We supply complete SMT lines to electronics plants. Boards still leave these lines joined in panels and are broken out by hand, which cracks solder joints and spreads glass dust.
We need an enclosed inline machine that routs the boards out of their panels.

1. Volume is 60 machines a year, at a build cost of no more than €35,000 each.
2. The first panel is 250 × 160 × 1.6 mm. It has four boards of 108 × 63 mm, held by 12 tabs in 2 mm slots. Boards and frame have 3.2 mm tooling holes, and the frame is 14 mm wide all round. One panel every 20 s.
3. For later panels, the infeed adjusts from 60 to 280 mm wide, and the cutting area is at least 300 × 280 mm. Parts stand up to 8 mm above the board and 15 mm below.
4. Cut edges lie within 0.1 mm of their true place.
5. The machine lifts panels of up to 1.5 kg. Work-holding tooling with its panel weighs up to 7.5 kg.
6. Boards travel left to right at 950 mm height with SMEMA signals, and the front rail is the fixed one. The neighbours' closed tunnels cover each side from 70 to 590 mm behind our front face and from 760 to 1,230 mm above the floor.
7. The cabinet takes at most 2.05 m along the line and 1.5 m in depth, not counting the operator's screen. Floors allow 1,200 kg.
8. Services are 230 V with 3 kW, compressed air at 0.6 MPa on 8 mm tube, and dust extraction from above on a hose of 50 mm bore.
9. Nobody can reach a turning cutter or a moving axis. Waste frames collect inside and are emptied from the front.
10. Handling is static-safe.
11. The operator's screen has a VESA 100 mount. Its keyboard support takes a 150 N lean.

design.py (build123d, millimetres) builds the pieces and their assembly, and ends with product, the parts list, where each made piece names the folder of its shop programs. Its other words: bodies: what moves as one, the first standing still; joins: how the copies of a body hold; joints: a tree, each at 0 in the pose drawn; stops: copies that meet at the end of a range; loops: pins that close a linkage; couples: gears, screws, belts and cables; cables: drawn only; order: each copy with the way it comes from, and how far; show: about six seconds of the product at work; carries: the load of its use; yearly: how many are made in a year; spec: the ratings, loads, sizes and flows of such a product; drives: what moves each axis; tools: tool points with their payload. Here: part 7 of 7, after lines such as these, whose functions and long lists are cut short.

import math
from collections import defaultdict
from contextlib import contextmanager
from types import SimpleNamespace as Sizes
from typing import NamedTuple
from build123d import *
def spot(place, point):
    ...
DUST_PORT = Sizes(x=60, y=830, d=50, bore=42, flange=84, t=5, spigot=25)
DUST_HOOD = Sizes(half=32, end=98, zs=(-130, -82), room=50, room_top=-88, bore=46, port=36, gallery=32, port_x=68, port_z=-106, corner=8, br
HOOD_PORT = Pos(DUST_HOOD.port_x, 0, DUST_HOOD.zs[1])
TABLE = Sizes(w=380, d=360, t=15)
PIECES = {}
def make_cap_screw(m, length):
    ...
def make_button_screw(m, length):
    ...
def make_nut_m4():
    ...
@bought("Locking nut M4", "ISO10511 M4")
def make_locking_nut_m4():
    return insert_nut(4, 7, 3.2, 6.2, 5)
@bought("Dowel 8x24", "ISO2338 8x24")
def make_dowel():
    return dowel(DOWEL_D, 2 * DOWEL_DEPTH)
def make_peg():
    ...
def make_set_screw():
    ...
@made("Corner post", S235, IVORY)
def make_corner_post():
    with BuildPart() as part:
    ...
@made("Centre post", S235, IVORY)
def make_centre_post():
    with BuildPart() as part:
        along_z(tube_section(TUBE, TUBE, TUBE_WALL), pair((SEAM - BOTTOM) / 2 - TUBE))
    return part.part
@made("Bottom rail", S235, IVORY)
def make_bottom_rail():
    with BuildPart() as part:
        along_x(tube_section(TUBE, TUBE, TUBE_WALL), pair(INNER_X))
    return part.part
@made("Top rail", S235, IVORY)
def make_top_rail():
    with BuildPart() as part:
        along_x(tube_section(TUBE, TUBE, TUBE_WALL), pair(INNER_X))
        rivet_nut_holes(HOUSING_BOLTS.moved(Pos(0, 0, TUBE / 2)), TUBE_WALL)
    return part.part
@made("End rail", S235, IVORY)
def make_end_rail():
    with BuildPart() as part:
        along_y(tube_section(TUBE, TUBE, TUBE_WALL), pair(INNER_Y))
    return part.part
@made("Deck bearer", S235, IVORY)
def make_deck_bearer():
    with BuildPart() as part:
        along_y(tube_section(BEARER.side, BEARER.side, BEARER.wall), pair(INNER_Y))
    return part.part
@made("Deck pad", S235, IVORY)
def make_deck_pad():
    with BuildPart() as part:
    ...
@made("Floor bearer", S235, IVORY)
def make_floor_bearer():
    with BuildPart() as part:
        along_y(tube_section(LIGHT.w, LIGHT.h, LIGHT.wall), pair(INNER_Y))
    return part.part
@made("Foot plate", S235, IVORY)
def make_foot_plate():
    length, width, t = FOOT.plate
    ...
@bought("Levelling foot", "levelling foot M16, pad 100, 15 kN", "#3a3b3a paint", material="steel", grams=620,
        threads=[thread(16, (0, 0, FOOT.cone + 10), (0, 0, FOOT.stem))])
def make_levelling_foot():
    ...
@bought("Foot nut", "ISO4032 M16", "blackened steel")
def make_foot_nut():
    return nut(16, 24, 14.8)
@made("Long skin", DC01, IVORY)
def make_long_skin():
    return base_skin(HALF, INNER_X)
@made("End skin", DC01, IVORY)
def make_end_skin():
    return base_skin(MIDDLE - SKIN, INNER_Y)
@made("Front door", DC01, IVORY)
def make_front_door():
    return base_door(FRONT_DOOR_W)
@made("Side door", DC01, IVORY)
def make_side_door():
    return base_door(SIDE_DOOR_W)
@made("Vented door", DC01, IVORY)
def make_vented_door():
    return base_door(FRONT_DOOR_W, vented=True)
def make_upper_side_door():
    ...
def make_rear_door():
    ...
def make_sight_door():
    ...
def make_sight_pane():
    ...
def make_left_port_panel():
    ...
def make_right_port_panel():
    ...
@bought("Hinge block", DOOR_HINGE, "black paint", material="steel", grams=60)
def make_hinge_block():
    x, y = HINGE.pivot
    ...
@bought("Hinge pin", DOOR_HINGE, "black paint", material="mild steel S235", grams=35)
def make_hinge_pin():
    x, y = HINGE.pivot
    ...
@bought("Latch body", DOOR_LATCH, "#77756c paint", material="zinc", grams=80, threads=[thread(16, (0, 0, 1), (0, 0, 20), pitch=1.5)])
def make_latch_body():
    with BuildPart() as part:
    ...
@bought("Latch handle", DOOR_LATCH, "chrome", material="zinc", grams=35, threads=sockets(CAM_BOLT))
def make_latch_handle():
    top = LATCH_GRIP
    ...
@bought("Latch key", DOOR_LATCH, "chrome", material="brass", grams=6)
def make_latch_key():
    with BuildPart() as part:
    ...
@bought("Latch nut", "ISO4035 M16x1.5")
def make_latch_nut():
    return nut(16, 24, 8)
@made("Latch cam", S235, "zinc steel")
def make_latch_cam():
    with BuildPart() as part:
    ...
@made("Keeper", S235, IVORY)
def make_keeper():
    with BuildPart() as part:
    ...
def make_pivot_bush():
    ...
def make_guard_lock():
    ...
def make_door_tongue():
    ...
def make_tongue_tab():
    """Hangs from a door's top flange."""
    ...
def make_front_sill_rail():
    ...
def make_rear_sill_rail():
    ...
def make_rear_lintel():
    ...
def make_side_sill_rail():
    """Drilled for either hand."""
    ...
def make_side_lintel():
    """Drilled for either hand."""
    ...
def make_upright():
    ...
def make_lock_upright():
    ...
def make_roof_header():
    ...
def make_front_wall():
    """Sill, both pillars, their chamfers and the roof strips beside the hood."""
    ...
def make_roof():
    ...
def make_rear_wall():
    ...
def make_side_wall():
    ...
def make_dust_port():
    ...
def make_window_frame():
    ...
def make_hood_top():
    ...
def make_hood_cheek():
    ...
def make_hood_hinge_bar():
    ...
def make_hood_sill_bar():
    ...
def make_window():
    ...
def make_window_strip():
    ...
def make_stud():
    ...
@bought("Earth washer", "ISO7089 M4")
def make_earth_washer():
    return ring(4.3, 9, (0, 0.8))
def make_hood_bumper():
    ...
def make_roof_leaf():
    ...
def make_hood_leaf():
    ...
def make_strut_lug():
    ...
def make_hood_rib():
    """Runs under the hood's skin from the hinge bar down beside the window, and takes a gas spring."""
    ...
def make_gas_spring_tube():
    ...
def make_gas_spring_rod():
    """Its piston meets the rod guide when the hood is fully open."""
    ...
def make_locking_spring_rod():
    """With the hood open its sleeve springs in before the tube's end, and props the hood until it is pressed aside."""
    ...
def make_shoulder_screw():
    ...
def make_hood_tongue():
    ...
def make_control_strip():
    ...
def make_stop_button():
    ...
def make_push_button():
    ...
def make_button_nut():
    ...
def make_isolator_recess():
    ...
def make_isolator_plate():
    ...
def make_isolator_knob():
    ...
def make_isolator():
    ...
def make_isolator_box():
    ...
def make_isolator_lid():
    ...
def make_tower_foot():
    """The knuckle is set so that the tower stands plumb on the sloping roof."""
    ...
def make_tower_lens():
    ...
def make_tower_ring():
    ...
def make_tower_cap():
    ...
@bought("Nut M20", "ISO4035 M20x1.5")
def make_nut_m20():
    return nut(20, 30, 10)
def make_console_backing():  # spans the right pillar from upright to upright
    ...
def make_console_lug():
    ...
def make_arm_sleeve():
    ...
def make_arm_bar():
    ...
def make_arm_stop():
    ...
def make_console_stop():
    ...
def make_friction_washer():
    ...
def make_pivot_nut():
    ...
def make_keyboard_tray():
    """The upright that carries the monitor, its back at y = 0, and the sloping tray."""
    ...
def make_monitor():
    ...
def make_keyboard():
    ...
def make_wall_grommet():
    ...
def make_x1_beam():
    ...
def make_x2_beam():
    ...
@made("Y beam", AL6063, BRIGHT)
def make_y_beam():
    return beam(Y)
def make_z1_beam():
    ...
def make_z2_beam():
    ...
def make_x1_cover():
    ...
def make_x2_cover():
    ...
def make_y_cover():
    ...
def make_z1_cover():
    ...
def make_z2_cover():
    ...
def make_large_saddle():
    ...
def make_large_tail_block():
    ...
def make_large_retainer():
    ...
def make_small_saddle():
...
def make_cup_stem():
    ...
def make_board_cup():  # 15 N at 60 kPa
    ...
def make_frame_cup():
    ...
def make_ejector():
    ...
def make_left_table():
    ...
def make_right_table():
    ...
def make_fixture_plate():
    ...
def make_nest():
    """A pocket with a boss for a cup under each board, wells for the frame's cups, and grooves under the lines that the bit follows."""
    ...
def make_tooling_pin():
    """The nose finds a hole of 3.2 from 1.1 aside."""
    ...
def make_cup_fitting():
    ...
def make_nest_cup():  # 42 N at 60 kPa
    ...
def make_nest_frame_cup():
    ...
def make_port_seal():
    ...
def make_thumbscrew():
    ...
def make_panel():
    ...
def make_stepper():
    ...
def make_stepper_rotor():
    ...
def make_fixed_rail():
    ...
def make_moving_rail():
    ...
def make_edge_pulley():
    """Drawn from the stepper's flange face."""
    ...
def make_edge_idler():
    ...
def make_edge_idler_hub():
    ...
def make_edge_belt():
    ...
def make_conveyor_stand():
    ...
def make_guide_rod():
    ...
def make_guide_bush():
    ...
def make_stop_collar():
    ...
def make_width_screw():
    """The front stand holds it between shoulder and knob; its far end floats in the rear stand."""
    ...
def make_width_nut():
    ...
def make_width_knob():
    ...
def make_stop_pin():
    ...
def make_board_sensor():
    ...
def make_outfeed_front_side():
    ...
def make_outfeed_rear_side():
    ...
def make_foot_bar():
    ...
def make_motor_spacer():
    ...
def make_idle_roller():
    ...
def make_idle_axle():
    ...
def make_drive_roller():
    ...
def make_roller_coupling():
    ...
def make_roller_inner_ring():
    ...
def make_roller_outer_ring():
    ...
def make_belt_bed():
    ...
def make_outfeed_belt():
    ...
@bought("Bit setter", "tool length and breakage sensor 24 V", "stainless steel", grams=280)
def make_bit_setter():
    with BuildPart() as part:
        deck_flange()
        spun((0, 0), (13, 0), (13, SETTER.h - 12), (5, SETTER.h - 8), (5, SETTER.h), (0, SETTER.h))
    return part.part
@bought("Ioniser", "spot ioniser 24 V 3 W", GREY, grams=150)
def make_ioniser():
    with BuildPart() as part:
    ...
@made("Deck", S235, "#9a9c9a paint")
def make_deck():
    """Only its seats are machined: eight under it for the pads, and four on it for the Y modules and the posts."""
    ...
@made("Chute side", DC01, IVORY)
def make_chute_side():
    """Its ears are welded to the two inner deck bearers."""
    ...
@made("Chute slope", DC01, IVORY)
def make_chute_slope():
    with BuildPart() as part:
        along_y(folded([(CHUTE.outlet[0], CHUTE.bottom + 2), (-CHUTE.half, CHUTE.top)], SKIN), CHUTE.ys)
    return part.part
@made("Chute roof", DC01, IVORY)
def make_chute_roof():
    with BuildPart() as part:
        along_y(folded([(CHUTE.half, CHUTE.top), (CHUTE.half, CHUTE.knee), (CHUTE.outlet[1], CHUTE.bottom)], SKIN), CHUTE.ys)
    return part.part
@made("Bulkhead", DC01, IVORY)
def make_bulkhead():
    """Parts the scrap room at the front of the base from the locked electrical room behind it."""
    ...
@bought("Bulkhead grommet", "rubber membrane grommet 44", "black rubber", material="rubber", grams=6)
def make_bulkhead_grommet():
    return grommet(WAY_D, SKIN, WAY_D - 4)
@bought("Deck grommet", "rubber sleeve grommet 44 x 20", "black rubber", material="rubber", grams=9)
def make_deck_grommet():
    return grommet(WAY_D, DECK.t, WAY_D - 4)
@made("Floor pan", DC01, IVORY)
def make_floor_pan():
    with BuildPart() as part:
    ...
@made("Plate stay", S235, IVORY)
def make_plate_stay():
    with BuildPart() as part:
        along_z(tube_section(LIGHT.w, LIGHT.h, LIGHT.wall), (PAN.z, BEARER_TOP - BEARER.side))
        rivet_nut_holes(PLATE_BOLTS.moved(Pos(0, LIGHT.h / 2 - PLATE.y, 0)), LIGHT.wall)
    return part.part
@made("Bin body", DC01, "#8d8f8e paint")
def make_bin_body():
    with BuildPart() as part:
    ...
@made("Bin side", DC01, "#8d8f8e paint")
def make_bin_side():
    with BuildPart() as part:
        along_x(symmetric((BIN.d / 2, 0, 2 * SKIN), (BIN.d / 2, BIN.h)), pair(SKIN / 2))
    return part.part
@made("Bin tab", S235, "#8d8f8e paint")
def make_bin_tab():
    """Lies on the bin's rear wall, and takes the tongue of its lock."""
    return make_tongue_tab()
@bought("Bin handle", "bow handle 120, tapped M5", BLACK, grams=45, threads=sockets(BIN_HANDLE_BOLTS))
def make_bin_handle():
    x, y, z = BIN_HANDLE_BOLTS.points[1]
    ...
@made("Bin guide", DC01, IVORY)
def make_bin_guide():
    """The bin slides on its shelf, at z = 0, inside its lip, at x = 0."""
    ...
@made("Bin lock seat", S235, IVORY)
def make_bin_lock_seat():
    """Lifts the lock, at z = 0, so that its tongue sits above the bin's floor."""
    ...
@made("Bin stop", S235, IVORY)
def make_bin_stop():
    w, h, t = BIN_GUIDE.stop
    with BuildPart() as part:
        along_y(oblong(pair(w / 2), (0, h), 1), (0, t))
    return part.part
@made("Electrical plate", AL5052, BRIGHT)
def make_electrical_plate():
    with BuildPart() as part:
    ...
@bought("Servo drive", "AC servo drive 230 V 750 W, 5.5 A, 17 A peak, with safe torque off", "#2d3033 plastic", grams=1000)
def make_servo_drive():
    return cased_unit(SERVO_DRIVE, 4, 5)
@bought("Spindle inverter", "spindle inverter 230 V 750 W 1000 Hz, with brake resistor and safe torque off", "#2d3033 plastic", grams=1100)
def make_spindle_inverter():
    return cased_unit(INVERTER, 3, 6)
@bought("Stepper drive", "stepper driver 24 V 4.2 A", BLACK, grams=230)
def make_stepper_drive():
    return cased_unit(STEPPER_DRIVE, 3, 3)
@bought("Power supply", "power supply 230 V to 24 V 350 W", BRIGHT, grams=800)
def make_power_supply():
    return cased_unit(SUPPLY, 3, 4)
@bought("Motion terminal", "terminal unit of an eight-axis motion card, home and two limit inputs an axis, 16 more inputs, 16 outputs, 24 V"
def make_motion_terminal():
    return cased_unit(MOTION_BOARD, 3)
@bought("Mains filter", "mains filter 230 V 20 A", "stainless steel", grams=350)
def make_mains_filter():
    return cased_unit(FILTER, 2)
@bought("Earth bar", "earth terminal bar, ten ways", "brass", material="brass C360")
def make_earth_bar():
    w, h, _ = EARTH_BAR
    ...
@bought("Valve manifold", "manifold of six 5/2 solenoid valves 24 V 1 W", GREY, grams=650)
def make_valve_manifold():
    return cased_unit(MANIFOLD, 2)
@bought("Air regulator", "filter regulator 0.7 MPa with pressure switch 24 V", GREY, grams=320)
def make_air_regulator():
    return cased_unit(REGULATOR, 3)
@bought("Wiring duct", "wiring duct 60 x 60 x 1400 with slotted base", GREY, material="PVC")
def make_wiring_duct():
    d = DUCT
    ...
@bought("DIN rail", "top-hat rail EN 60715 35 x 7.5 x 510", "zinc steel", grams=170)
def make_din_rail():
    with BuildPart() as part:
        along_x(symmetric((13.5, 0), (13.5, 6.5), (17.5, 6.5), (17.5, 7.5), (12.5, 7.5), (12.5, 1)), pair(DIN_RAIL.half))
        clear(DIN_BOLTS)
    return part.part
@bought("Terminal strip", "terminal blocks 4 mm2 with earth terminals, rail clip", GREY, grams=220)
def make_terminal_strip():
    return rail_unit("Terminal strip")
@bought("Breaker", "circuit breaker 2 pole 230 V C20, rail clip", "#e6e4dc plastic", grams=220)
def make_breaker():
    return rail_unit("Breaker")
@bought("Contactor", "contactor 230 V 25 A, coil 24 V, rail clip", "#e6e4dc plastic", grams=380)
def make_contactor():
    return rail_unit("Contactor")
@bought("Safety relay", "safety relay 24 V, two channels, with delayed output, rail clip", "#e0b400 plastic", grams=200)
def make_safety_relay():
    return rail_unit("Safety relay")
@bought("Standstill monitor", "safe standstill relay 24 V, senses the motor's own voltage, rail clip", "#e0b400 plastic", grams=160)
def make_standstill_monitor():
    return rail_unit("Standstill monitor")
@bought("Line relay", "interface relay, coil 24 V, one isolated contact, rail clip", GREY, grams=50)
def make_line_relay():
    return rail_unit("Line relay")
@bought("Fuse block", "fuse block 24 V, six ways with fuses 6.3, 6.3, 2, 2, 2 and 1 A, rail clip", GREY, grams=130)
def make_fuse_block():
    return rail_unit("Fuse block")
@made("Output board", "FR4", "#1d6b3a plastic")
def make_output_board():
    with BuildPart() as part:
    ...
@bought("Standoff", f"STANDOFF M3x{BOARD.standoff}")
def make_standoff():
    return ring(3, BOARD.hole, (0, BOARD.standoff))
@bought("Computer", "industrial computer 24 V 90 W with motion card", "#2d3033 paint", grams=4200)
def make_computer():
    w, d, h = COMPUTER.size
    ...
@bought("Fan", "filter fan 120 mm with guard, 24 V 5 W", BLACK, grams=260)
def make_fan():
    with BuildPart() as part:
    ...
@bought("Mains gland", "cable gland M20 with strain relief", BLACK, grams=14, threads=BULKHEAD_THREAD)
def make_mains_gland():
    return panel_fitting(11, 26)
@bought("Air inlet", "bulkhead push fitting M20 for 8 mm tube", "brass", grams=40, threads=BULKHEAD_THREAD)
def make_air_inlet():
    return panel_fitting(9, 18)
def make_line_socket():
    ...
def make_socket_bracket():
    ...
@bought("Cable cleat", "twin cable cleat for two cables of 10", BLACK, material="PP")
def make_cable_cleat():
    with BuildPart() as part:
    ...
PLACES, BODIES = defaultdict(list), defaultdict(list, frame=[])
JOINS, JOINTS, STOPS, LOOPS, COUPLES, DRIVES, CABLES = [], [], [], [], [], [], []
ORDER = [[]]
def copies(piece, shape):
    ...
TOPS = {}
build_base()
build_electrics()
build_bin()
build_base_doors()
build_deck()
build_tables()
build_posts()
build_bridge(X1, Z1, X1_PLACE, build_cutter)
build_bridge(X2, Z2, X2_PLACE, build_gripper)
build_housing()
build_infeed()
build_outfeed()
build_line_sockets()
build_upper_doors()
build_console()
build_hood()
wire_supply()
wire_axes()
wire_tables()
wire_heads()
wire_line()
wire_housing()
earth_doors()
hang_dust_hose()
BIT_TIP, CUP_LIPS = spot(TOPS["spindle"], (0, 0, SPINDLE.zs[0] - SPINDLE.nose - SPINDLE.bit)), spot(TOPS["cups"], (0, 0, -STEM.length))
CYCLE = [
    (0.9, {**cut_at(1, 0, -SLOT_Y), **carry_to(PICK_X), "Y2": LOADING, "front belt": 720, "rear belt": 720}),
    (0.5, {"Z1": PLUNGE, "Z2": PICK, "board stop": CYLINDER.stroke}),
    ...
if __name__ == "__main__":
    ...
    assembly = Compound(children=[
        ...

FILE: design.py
        *copies("Y nut housing", make_y_nut_housing()),  # Y nut housing
        *copies("Y drive housing", make_y_drive_housing()),  # Y drive housing
        *copies("Large pair inner ring", make_large_pair_inner_ring()),  # Large pair inner ring
        *copies("Large pair outer ring", make_large_pair_outer_ring()),  # Large pair outer ring
        *copies("Large retainer", make_large_retainer()),  # Large retainer
        *copies("Large buffer", make_large_buffer()),  # Large buffer
        *copies("Large locknut", make_large_locknut()),  # Large locknut
        *copies("Y coupling", make_y_coupling()),  # Y coupling
        *copies("Servo 400 W", make_servo_400_w()),  # Servo 400 W
        *copies("Servo 400 W rotor", make_servo_400_w_rotor()),  # Servo 400 W rotor
        *copies("Large tail inner ring", make_large_tail_inner_ring()),  # Large tail inner ring
        *copies("Large tail outer ring", make_large_tail_outer_ring()),  # Large tail outer ring
        *copies("Large tail block", make_large_tail_block()),  # Large tail block
        *copies("Large saddle", make_large_saddle()),  # Large saddle
        *copies("Dowel 4x16", make_peg()),  # Dowel 4x16
        *copies("Grease nipple", make_grease_nipple()),  # Grease nipple
        *copies("Sensor dog", make_sensor_dog()),  # Sensor dog
        *copies("Limit sensor", make_limit_sensor()),  # Limit sensor
        *copies("Sensor splitter", make_sensor_splitter()),  # Sensor splitter
        *copies("Y cover", make_y_cover()),  # Y cover
        *copies("Cover plug", make_cover_plug()),  # Cover plug
        *copies("Left table", make_left_table()),  # Left table
        *copies("Ejector", make_ejector()),  # Ejector
        *copies("Table chain run", make_table_chain_run()),  # Table chain run
        *copies("Table chain bend", make_table_chain_bend()),  # Table chain bend
        *copies("Port seal", make_port_seal()),  # Port seal
        *copies("Fixture plate", make_fixture_plate()),  # Fixture plate
        *copies("Thumbscrew", make_thumbscrew()),  # Thumbscrew
        *copies("Nest", make_nest()),  # Nest
        *copies("Tooling pin", make_tooling_pin()),  # Tooling pin
        *copies("Cup fitting", make_cup_fitting()),  # Cup fitting
        *copies("Nest cup", make_nest_cup()),  # Nest cup
        *copies("Nest frame cup", make_nest_frame_cup()),  # Nest frame cup
        *copies("Right table", make_right_table()),  # Right table
        *copies("Panel", make_panel()),  # Panel
        *copies("Post foot", make_post_foot()),  # Post foot
        *copies("Tall web", make_tall_web()),  # Tall web
        *copies("Short web", make_short_web()),  # Short web
        *copies("Post side", make_post_side()),  # Post side
        *copies("Left front cap", make_left_front_cap()),  # Left front cap
        *copies("Left rear cap", make_left_rear_cap()),  # Left rear cap
        *copies("Pulley shelf", make_pulley_shelf()),  # Pulley shelf
        *copies("Post grommet", make_post_grommet()),  # Post grommet
        *copies("Post cover", make_post_cover()),  # Post cover
        *copies("Right front cap", make_right_front_cap()),  # Right front cap
        *copies("Right rear cap", make_right_rear_cap()),  # Right rear cap
        *copies("X1 beam", make_x1_beam()),  # X1 beam
        *copies("X1 rail", make_x1_rail()),  # X1 rail
        *copies("X1 ball screw", make_x1_ball_screw()),  # X1 ball screw
        *copies("X1 ball nut", make_x1_ball_nut()),  # X1 ball nut
        *copies("X1 nut housing", make_x1_nut_housing()),  # X1 nut housing
        *copies("X1 drive housing", make_x1_drive_housing()),  # X1 drive housing
        *copies("X1 coupling", make_x1_coupling()),  # X1 coupling
        *copies("Servo 750 W", make_servo_750_w()),  # Servo 750 W
        *copies("Servo 750 W rotor", make_servo_750_w_rotor()),  # Servo 750 W rotor
        *copies("End block", make_end_block()),  # End block
        *copies("X1 cover", make_x1_cover()),  # X1 cover
        *copies("Chain tray", make_chain_tray()),  # Chain tray
        *copies("Tray grommet", make_tray_grommet()),  # Tray grommet
        *copies("Saddle plate", make_saddle_plate()),  # Saddle plate
        *copies("Riser", make_riser()),  # Riser
        *copies("Riser gusset", make_riser_gusset()),  # Riser gusset
        *copies("Z1 beam", make_z1_beam()),  # Z1 beam
        *copies("Z1 rail", make_z1_rail()),  # Z1 rail
        *copies("Small guide block", make_small_guide_block()),  # Small guide block
        *copies("Z1 ball screw", make_z1_ball_screw()),  # Z1 ball screw
        *copies("Z ball nut", make_z_ball_nut()),  # Z ball nut
        *copies("Z nut housing", make_z_nut_housing()),  # Z nut housing
        *copies("Z drive housing", make_z_drive_housing()),  # Z drive housing
        *copies("Small pair inner ring", make_small_pair_inner_ring()),  # Small pair inner ring
        *copies("Small pair outer ring", make_small_pair_outer_ring()),  # Small pair outer ring
        *copies("Small retainer", make_small_retainer()),  # Small retainer
        *copies("Small buffer", make_small_buffer()),  # Small buffer
        *copies("Small locknut", make_small_locknut()),  # Small locknut
        *copies("Z coupling", make_z_coupling()),  # Z coupling
        *copies("Braked servo", make_braked_servo()),  # Braked servo
        *copies("Braked servo rotor", make_braked_servo_rotor()),  # Braked servo rotor
        *copies("Small tail inner ring", make_small_tail_inner_ring()),  # Small tail inner ring
        *copies("Small tail outer ring", make_small_tail_outer_ring()),  # Small tail outer ring
        *copies("Small tail block", make_small_tail_block()),  # Small tail block
        *copies("Small saddle", make_small_saddle()),  # Small saddle
        *copies("Z1 cover", make_z1_cover()),  # Z1 cover
        *copies("Cutter plate", make_cutter_plate()),  # Cutter plate
        *copies("Spindle clamp", make_spindle_clamp()),  # Spindle clamp
        *copies("Light arm", make_light_arm()),  # Light arm
        *copies("Ring light", make_ring_light()),  # Ring light
        *copies("Camera block", make_camera_block()),  # Camera block
        *copies("Camera", make_camera()),  # Camera
        *copies("Spindle", make_spindle()),  # Spindle
        *copies("Spindle rotor", make_spindle_rotor()),  # Spindle rotor
        *copies("Router bit", make_router_bit()),  # Router bit
        *copies("Hood slide", make_hood_slide()),  # Hood slide
        *copies("Hood slide table", make_hood_slide_table()),  # Hood slide table
        *copies("Dust hood", make_dust_hood()),  # Dust hood
        *copies("Hose spigot", make_hose_spigot()),  # Hose spigot
        *copies("Core plug", make_core_plug()),  # Core plug
        *copies("Brush ring", make_brush_ring()),  # Brush ring
        *copies("Set screw M4x5", make_set_screw()),  # Set screw M4x5
        *copies("Dust hood arm", make_dust_hood_arm()),  # Dust hood arm
        *copies("Hose cuff", make_hose_cuff()),  # Hose cuff
        *copies("Hose clip", make_hose_clip()),  # Hose clip
        *copies("Hose holder", make_hose_holder()),  # Hose holder
        *copies("Hose grommet", make_hose_grommet()),  # Hose grommet
        *copies("Chain bracket", make_chain_bracket()),  # Chain bracket
        *copies("Chain run", make_chain_run()),  # Chain run
        *copies("Chain bend", make_chain_bend()),  # Chain bend
        *copies("Nut M4", make_nut_m4()),  # Nut M4
        *copies("X2 beam", make_x2_beam()),  # X2 beam
        *copies("X2 rail", make_x2_rail()),  # X2 rail
        *copies("Pulley housing", make_pulley_housing()),  # Pulley housing
        *copies("Reducer case", make_reducer_case()),  # Reducer case
        *copies("Reducer output", make_reducer_output()),  # Reducer output
        *copies("Reducer input", make_reducer_input()),  # Reducer input
        *copies("Drive pulley", make_drive_pulley()),  # Drive pulley
        *copies("Idler fork", make_idler_fork()),  # Idler fork
        *copies("Idler wheel", make_idler_wheel()),  # Idler wheel
        *copies("Idler hub", make_idler_hub()),  # Idler hub
        *copies("Idler axle", make_idler_axle()),  # Idler axle
        *copies("Belt anchor", make_belt_anchor()),  # Belt anchor
        *copies("Tooth plate", make_tooth_plate()),  # Tooth plate
        *copies("Transfer belt", make_transfer_belt()),  # Transfer belt
        *copies("Belt clamp", make_belt_clamp()),  # Belt clamp
        *copies("X2 cover", make_x2_cover()),  # X2 cover
        *copies("Z2 beam", make_z2_beam()),  # Z2 beam
        *copies("Z2 rail", make_z2_rail()),  # Z2 rail
        *copies("Z2 ball screw", make_z2_ball_screw()),  # Z2 ball screw
        *copies("Z2 cover", make_z2_cover()),  # Z2 cover
        *copies("Lift plate", make_lift_plate()),  # Lift plate
        *copies("Gripper gusset", make_gripper_gusset()),  # Gripper gusset
        *copies("Gripper plate", make_gripper_plate()),  # Gripper plate
        *copies("Cup stem", make_cup_stem()),  # Cup stem
        *copies("Board cup", make_board_cup()),  # Board cup
        *copies("Frame cup", make_frame_cup()),  # Frame cup
        *copies("Front sill rail", make_front_sill_rail()),  # Front sill rail
        *copies("Side sill rail", make_side_sill_rail()),  # Side sill rail
        *copies("Rear sill rail", make_rear_sill_rail()),  # Rear sill rail
        *copies("Upright", make_upright()),  # Upright
        *copies("Lock upright", make_lock_upright()),  # Lock upright
        *copies("Rear lintel", make_rear_lintel()),  # Rear lintel
        *copies("Side lintel", make_side_lintel()),  # Side lintel
        *copies("Strut lug", make_strut_lug()),  # Strut lug
        *copies("Side wall", make_side_wall()),  # Side wall
        *copies("Left port panel", make_left_port_panel()),  # Left port panel
        *copies("Right port panel", make_right_port_panel()),  # Right port panel
        *copies("Roof header", make_roof_header()),  # Roof header
        *copies("Rear wall", make_rear_wall()),  # Rear wall
        *copies("Roof", make_roof()),  # Roof
        *copies("Front wall", make_front_wall()),  # Front wall
        *copies("Wall stud", make_stud()),  # Wall stud
        *copies("Isolator recess", make_isolator_recess()),  # Isolator recess
        *copies("Console backing", make_console_backing()),  # Console backing
        *copies("Control strip", make_control_strip()),  # Control strip
        *copies("Stop button", make_stop_button()),  # Stop button
        *copies("Push button", make_push_button()),  # Push button
        *copies("Button nut", make_button_nut()),  # Button nut
        *copies("Isolator plate", make_isolator_plate()),  # Isolator plate
        *copies("Isolator knob", make_isolator_knob()),  # Isolator knob
        *copies("Isolator box", make_isolator_box()),  # Isolator box
        *copies("Isolator", make_isolator()),  # Isolator
        *copies("Isolator lid", make_isolator_lid()),  # Isolator lid
        *copies("Door lock", make_guard_lock()),  # Door lock
        *copies("Hood lock", make_guard_lock()),  # Hood lock
        *copies("Dust port", make_dust_port()),  # Dust port
        *copies("Wall grommet", make_wall_grommet()),  # Wall grommet
        *copies("Hood bumper", make_hood_bumper()),  # Hood bumper
        *copies("Tower foot", make_tower_foot()),  # Tower foot
        *copies("Green lens", make_tower_lens()),  # Green lens
        *copies("Tower ring", make_tower_ring()),  # Tower ring
        *copies("Amber lens", make_tower_lens()),  # Amber lens
        *copies("Red lens", make_tower_lens()),  # Red lens
        *copies("Tower cap", make_tower_cap()),  # Tower cap
        *copies("Conveyor stand", make_conveyor_stand()),  # Conveyor stand

        *copies("Fixed rail", make_fixed_rail()),  # Fixed rail
        *copies("Stepper", make_stepper()),  # Stepper
        *copies("Stepper rotor", make_stepper_rotor()),  # Stepper rotor
        *copies("Edge pulley", make_edge_pulley()),  # Edge pulley
        *copies("Edge idler", make_edge_idler()),  # Edge idler
        *copies("Edge idler hub", make_edge_idler_hub()),  # Edge idler hub
        *copies("Edge belt", make_edge_belt()),  # Edge belt
        *copies("Cylinder", make_cylinder()),  # Cylinder
        *copies("Cylinder rod", make_cylinder_rod()),  # Cylinder rod
        *copies("Stop pin", make_stop_pin()),  # Stop pin
        *copies("Board sensor", make_board_sensor()),  # Board sensor
        *copies("Guide rod", make_guide_rod()),  # Guide rod
        *copies("Width screw", make_width_screw()),  # Width screw
        *copies("Stop collar", make_stop_collar()),  # Stop collar
        *copies("Moving rail", make_moving_rail()),  # Moving rail
        *copies("Guide bush", make_guide_bush()),  # Guide bush
        *copies("Width nut", make_width_nut()),  # Width nut
        *copies("Width knob", make_width_knob()),  # Width knob
        *copies("Outfeed front side", make_outfeed_front_side()),  # Outfeed front side
        *copies("Belt bed", make_belt_bed()),  # Belt bed
        *copies("Drive roller", make_drive_roller()),  # Drive roller
        *copies("Roller inner ring", make_roller_inner_ring()),  # Roller inner ring
        *copies("Roller outer ring", make_roller_outer_ring()),  # Roller outer ring
        *copies("Idle roller", make_idle_roller()),  # Idle roller
        *copies("Idle axle", make_idle_axle()),  # Idle axle
        *copies("Outfeed belt", make_outfeed_belt()),  # Outfeed belt
        *copies("Outfeed rear side", make_outfeed_rear_side()),  # Outfeed rear side
        *copies("Roller coupling", make_roller_coupling()),  # Roller coupling
        *copies("Motor spacer", make_motor_spacer()),  # Motor spacer
        *copies("Foot bar", make_foot_bar()),  # Foot bar
        *copies("Socket bracket", make_socket_bracket()),  # Socket bracket
        *copies("Line socket", make_line_socket()),  # Line socket
        *copies("Upper side door", make_upper_side_door()),  # Upper side door
        *copies("Tongue tab", make_tongue_tab()),  # Tongue tab
        *copies("Door tongue", make_door_tongue()),  # Door tongue
        *copies("Friction washer", make_friction_washer()),  # Friction washer
        *copies("Pivot bush", make_pivot_bush()),  # Pivot bush
        *copies("Rear door", make_rear_door()),  # Rear door
        *copies("Sight door", make_sight_door()),  # Sight door
        *copies("Sight pane", make_sight_pane()),  # Sight pane
        *copies("Console lug", make_console_lug()),  # Console lug
        *copies("Arm bar", make_arm_bar()),  # Arm bar
        *copies("Arm sleeve", make_arm_sleeve()),  # Arm sleeve
        *copies("Arm stop", make_arm_stop()),  # Arm stop
        *copies("Console stop", make_console_stop()),  # Console stop
        *copies("Pivot nut", make_pivot_nut()),  # Pivot nut
        *copies("Keyboard tray", make_keyboard_tray()),  # Keyboard tray
        *copies("Monitor", make_monitor()),  # Monitor
        *copies("Keyboard", make_keyboard()),  # Keyboard
        *copies("Window frame", make_window_frame()),  # Window frame
        *copies("Window stud", make_stud()),  # Window stud
        *copies("Hood sill bar", make_hood_sill_bar()),  # Hood sill bar
        *copies("Hood cheek", make_hood_cheek()),  # Hood cheek
        *copies("Hood top", make_hood_top()),  # Hood top
        *copies("Hood rib", make_hood_rib()),  # Hood rib
        *copies("Hood hinge bar", make_hood_hinge_bar()),  # Hood hinge bar
        *copies("Hood tongue", make_hood_tongue()),  # Hood tongue
        *copies("Window", make_window()),  # Window
        *copies("Window strip", make_window_strip()),  # Window strip
        *copies("Roof leaf", make_roof_leaf()),  # Roof leaf
        *copies("Hood leaf", make_hood_leaf()),  # Hood leaf
        *copies("Locking spring tube", make_gas_spring_tube()),  # Locking spring tube
        *copies("Locking spring rod", make_locking_spring_rod()),  # Locking spring rod
        *copies("Shoulder screw", make_shoulder_screw()),  # Shoulder screw
        *copies("Gas spring tube", make_gas_spring_tube()),  # Gas spring tube
        *copies("Gas spring rod", make_gas_spring_rod()),  # Gas spring rod
        *copies("Button screw M3x6", make_button_screw(3, 6)),  # Button screw M3x6
        *copies("Button screw M4x6", make_button_screw(4, 6)),  # Button screw M4x6
        *copies("Button screw M4x8", make_button_screw(4, 8)),  # Button screw M4x8
        *copies("Button screw M4x10", make_button_screw(4, 10)),  # Button screw M4x10
        *copies("Button screw M4x12", make_button_screw(4, 12)),  # Button screw M4x12
        *copies("Button screw M4x25", make_button_screw(4, 25)),  # Button screw M4x25
        *copies("Button screw M5x10", make_button_screw(5, 10)),  # Button screw M5x10
        *copies("Button screw M5x12", make_button_screw(5, 12)),  # Button screw M5x12
        *copies("Button screw M5x16", make_button_screw(5, 16)),  # Button screw M5x16
        *copies("Cap screw M3x10", make_cap_screw(3, 10)),  # Cap screw M3x10
        *copies("Cap screw M3x12", make_cap_screw(3, 12)),  # Cap screw M3x12
        *copies("Cap screw M3x16", make_cap_screw(3, 16)),  # Cap screw M3x16
        *copies("Cap screw M3x25", make_cap_screw(3, 25)),  # Cap screw M3x25
        *copies("Cap screw M3x30", make_cap_screw(3, 30)),  # Cap screw M3x30
        *copies("Cap screw M4x8", make_cap_screw(4, 8)),  # Cap screw M4x8
        *copies("Cap screw M4x10", make_cap_screw(4, 10)),  # Cap screw M4x10
        *copies("Cap screw M4x12", make_cap_screw(4, 12)),  # Cap screw M4x12
        *copies("Cap screw M4x14", make_cap_screw(4, 14)),  # Cap screw M4x14
        *copies("Cap screw M4x16", make_cap_screw(4, 16)),  # Cap screw M4x16
        *copies("Cap screw M4x20", make_cap_screw(4, 20)),  # Cap screw M4x20
        *copies("Cap screw M4x35", make_cap_screw(4, 35)),  # Cap screw M4x35
        *copies("Cap screw M4x45", make_cap_screw(4, 45)),  # Cap screw M4x45
        *copies("Cap screw M5x14", make_cap_screw(5, 14)),  # Cap screw M5x14
        *copies("Cap screw M5x16", make_cap_screw(5, 16)),  # Cap screw M5x16
        *copies("Cap screw M5x20", make_cap_screw(5, 20)),  # Cap screw M5x20
        *copies("Cap screw M5x25", make_cap_screw(5, 25)),  # Cap screw M5x25
        *copies("Cap screw M5x30", make_cap_screw(5, 30)),  # Cap screw M5x30
        *copies("Cap screw M5x40", make_cap_screw(5, 40)),  # Cap screw M5x40
        *copies("Cap screw M5x50", make_cap_screw(5, 50)),  # Cap screw M5x50
        *copies("Cap screw M6x20", make_cap_screw(6, 20)),  # Cap screw M6x20
        *copies("Cap screw M6x25", make_cap_screw(6, 25)),  # Cap screw M6x25
        *copies("Cap screw M6x30", make_cap_screw(6, 30)),  # Cap screw M6x30
        *copies("Cap screw M6x60", make_cap_screw(6, 60)),  # Cap screw M6x60
        *copies("Cap screw M6x70", make_cap_screw(6, 70)),  # Cap screw M6x70
        *copies("Cap screw M8x12", make_cap_screw(8, 12)),  # Cap screw M8x12
        *copies("Cap screw M8x16", make_cap_screw(8, 16)),  # Cap screw M8x16
        *copies("Cap screw M8x140", make_cap_screw(8, 140)),  # Cap screw M8x140
        *copies("Cap screw M10x20", make_cap_screw(10, 20)),  # Cap screw M10x20
        *copies("Cap screw M10x30", make_cap_screw(10, 30)),  # Cap screw M10x30
    ])

product = {
    "name": "Inline twin-table PCB depaneling router",
    "yearly": 60,

    "pieces": PIECES,
    "bodies": BODIES,
    "joins": JOINS,
    "joints": JOINTS,
    "stops": STOPS,
    "loops": LOOPS,
    "couples": COUPLES,
    "drives": DRIVES,  # the drive of X2 limits its peak to less than the belt's preload
    "tools": [
        {"on": "Router bit-1", "at": list(BIT_TIP), "payload_kg": 1},
        {"on": "Gripper plate-1", "at": list(CUP_LIPS), "payload_kg": 1.5},
        *[{"on": f"{hand} table-1", "at": list(spot(TOPS[name], (0, 0, TABLE.t))), "payload_kg": 7.5} for hand, name in (("Left", "Y1"), ("Right", "Y2"))]],
    # Supply rails
    #   230 V 20 A: mains lead 3 x 2.5 mm2, gland, terminal strip, cleated leads to the boxed isolator and back, breaker C20, mains filter.
    #   Earth, 2.5 mm2: base, deck, housing, hood and each door; the earth bar on the plate, and from it filter, supply, inverter and each servo drive.
    #   230 V 16 A drive bus: from the filter through both contactors to six servo drives and the spindle inverter.
    #   24 V 14.6 A: power supply, from the filter, to the fuse block: computer with monitor 4.6 A (fuse 6.3), steppers 4.5 A (6.3),
    #     output board 1.1 A (2), motion terminal with sensors 0.8 A (2), safety relay with contactors, standstill monitor and locks 1.4 A (2), fans 0.4 A (1).
    #   Air 0.5 MPa: inlet, regulator, valve manifold; tubes to both cylinders and the four ejectors of gripper and tables.
    #   Air 0.25 MPa: second regulator, through the X1 chain to the spindle, to cool it and seal its nose. The spindle starts only under pressure.
    # Motors, each with an orange power cable 4 x 1 mm2 and a green encoder cable; the drives give 5.5 A, 17 A peak
    #   Z1, Z2 (2.8 A, 8.4 A peak): servo drives 1, 2, through the drag chains. Their brakes (24 V 0.3 A): outputs 1, 2 of the output board, black leads.
    #   X1, X2 (4.8 A, 14.4 A peak): servo drives 3, 4, through the "motors" grommet.
    #   Y1, Y2 (2.8 A, 8.4 A peak): servo drives 5, 6, through the "tables" grommet.
    #   Spindle (2.5 A): spindle inverter, orange cable through the X1 chain.
    #   Front belt, rear belt, outfeed (2 A): stepper drives 1 to 3 (1 and 2 share an axis), black cables through the "infeed" and "outfeed" grommets.
    # Inputs of the motion terminal, whose card in the computer commands the drives over the grey bus and the output board over its plug
    #   Each axis has three inputs of its own, lower limit, home and upper limit, on the five-core lead from its splitter.
    #   0, 1: bit setter, ioniser. 2, 3: pressure switches. 4 to 7: vacuum switches. 8 to 10: board sensors. 11, 15: start and stop buttons, on one lead.
    #   12: stop signal of the safety relay, whose lead also takes the card's release to the guard locks. 13, 14: SMEMA sockets. Camera with its ring light, monitor and keyboard go to the computer.
    # Outputs 3 to 8 of the output board work the valves, 9 to 12 the tower's lamps and buzzer, 13 and 14 the line relays, whose contacts give
    #   "machine ready" upstream and "board available" downstream. Both fans run while the isolator is on, and blow filtered air into the electrical room.
    # Stop circuit: stop button and the six guard locks go to the safety relay on two channels. At once it tells the motion terminal, and the
    #   drives brake. Its delayed contacts then open safe torque off at all seven drives and the board's two brake inputs, and drop both contactors,
    #   which cuts the drive bus and, by an auxiliary contact, the steppers' 24 V. Only the lowest button resets it.
    #   Springs keep hood, upper doors and bin locked, also without mains; the card frees them once the axes stand, and only through the standstill monitor on the spindle's leads.
    #   The tunnels of the neighbouring machines close the two side ports.
    "cables": CABLES,
    "order": ORDER[0],
    "show": [{"move": {**move, "spindle": 1440 * k}, "seconds": seconds} for k, (seconds, move) in enumerate(CYCLE, 1)],
    "carries": [{"on": ["Keyboard tray-1"], "newtons": 150}, *[{"on": [f"Fixture plate-{k}"], "newtons": 75} for k in (1, 2)]],
    "spec": {"grams": 950000,
             "volts": 230, "watts": 3000, "mates": [["Keyboard tray-1", "VESA 100"]],
             "flows": [{"of": "air", "in": list(spot(TOPS["spindle"], (15, 0, DUST_HOOD.zs[0]))), "out": list(spot(TOPS["spindle"] * HOOD_PORT, (0, 0, DUST_PORT.spigot - 5)))}]},
}
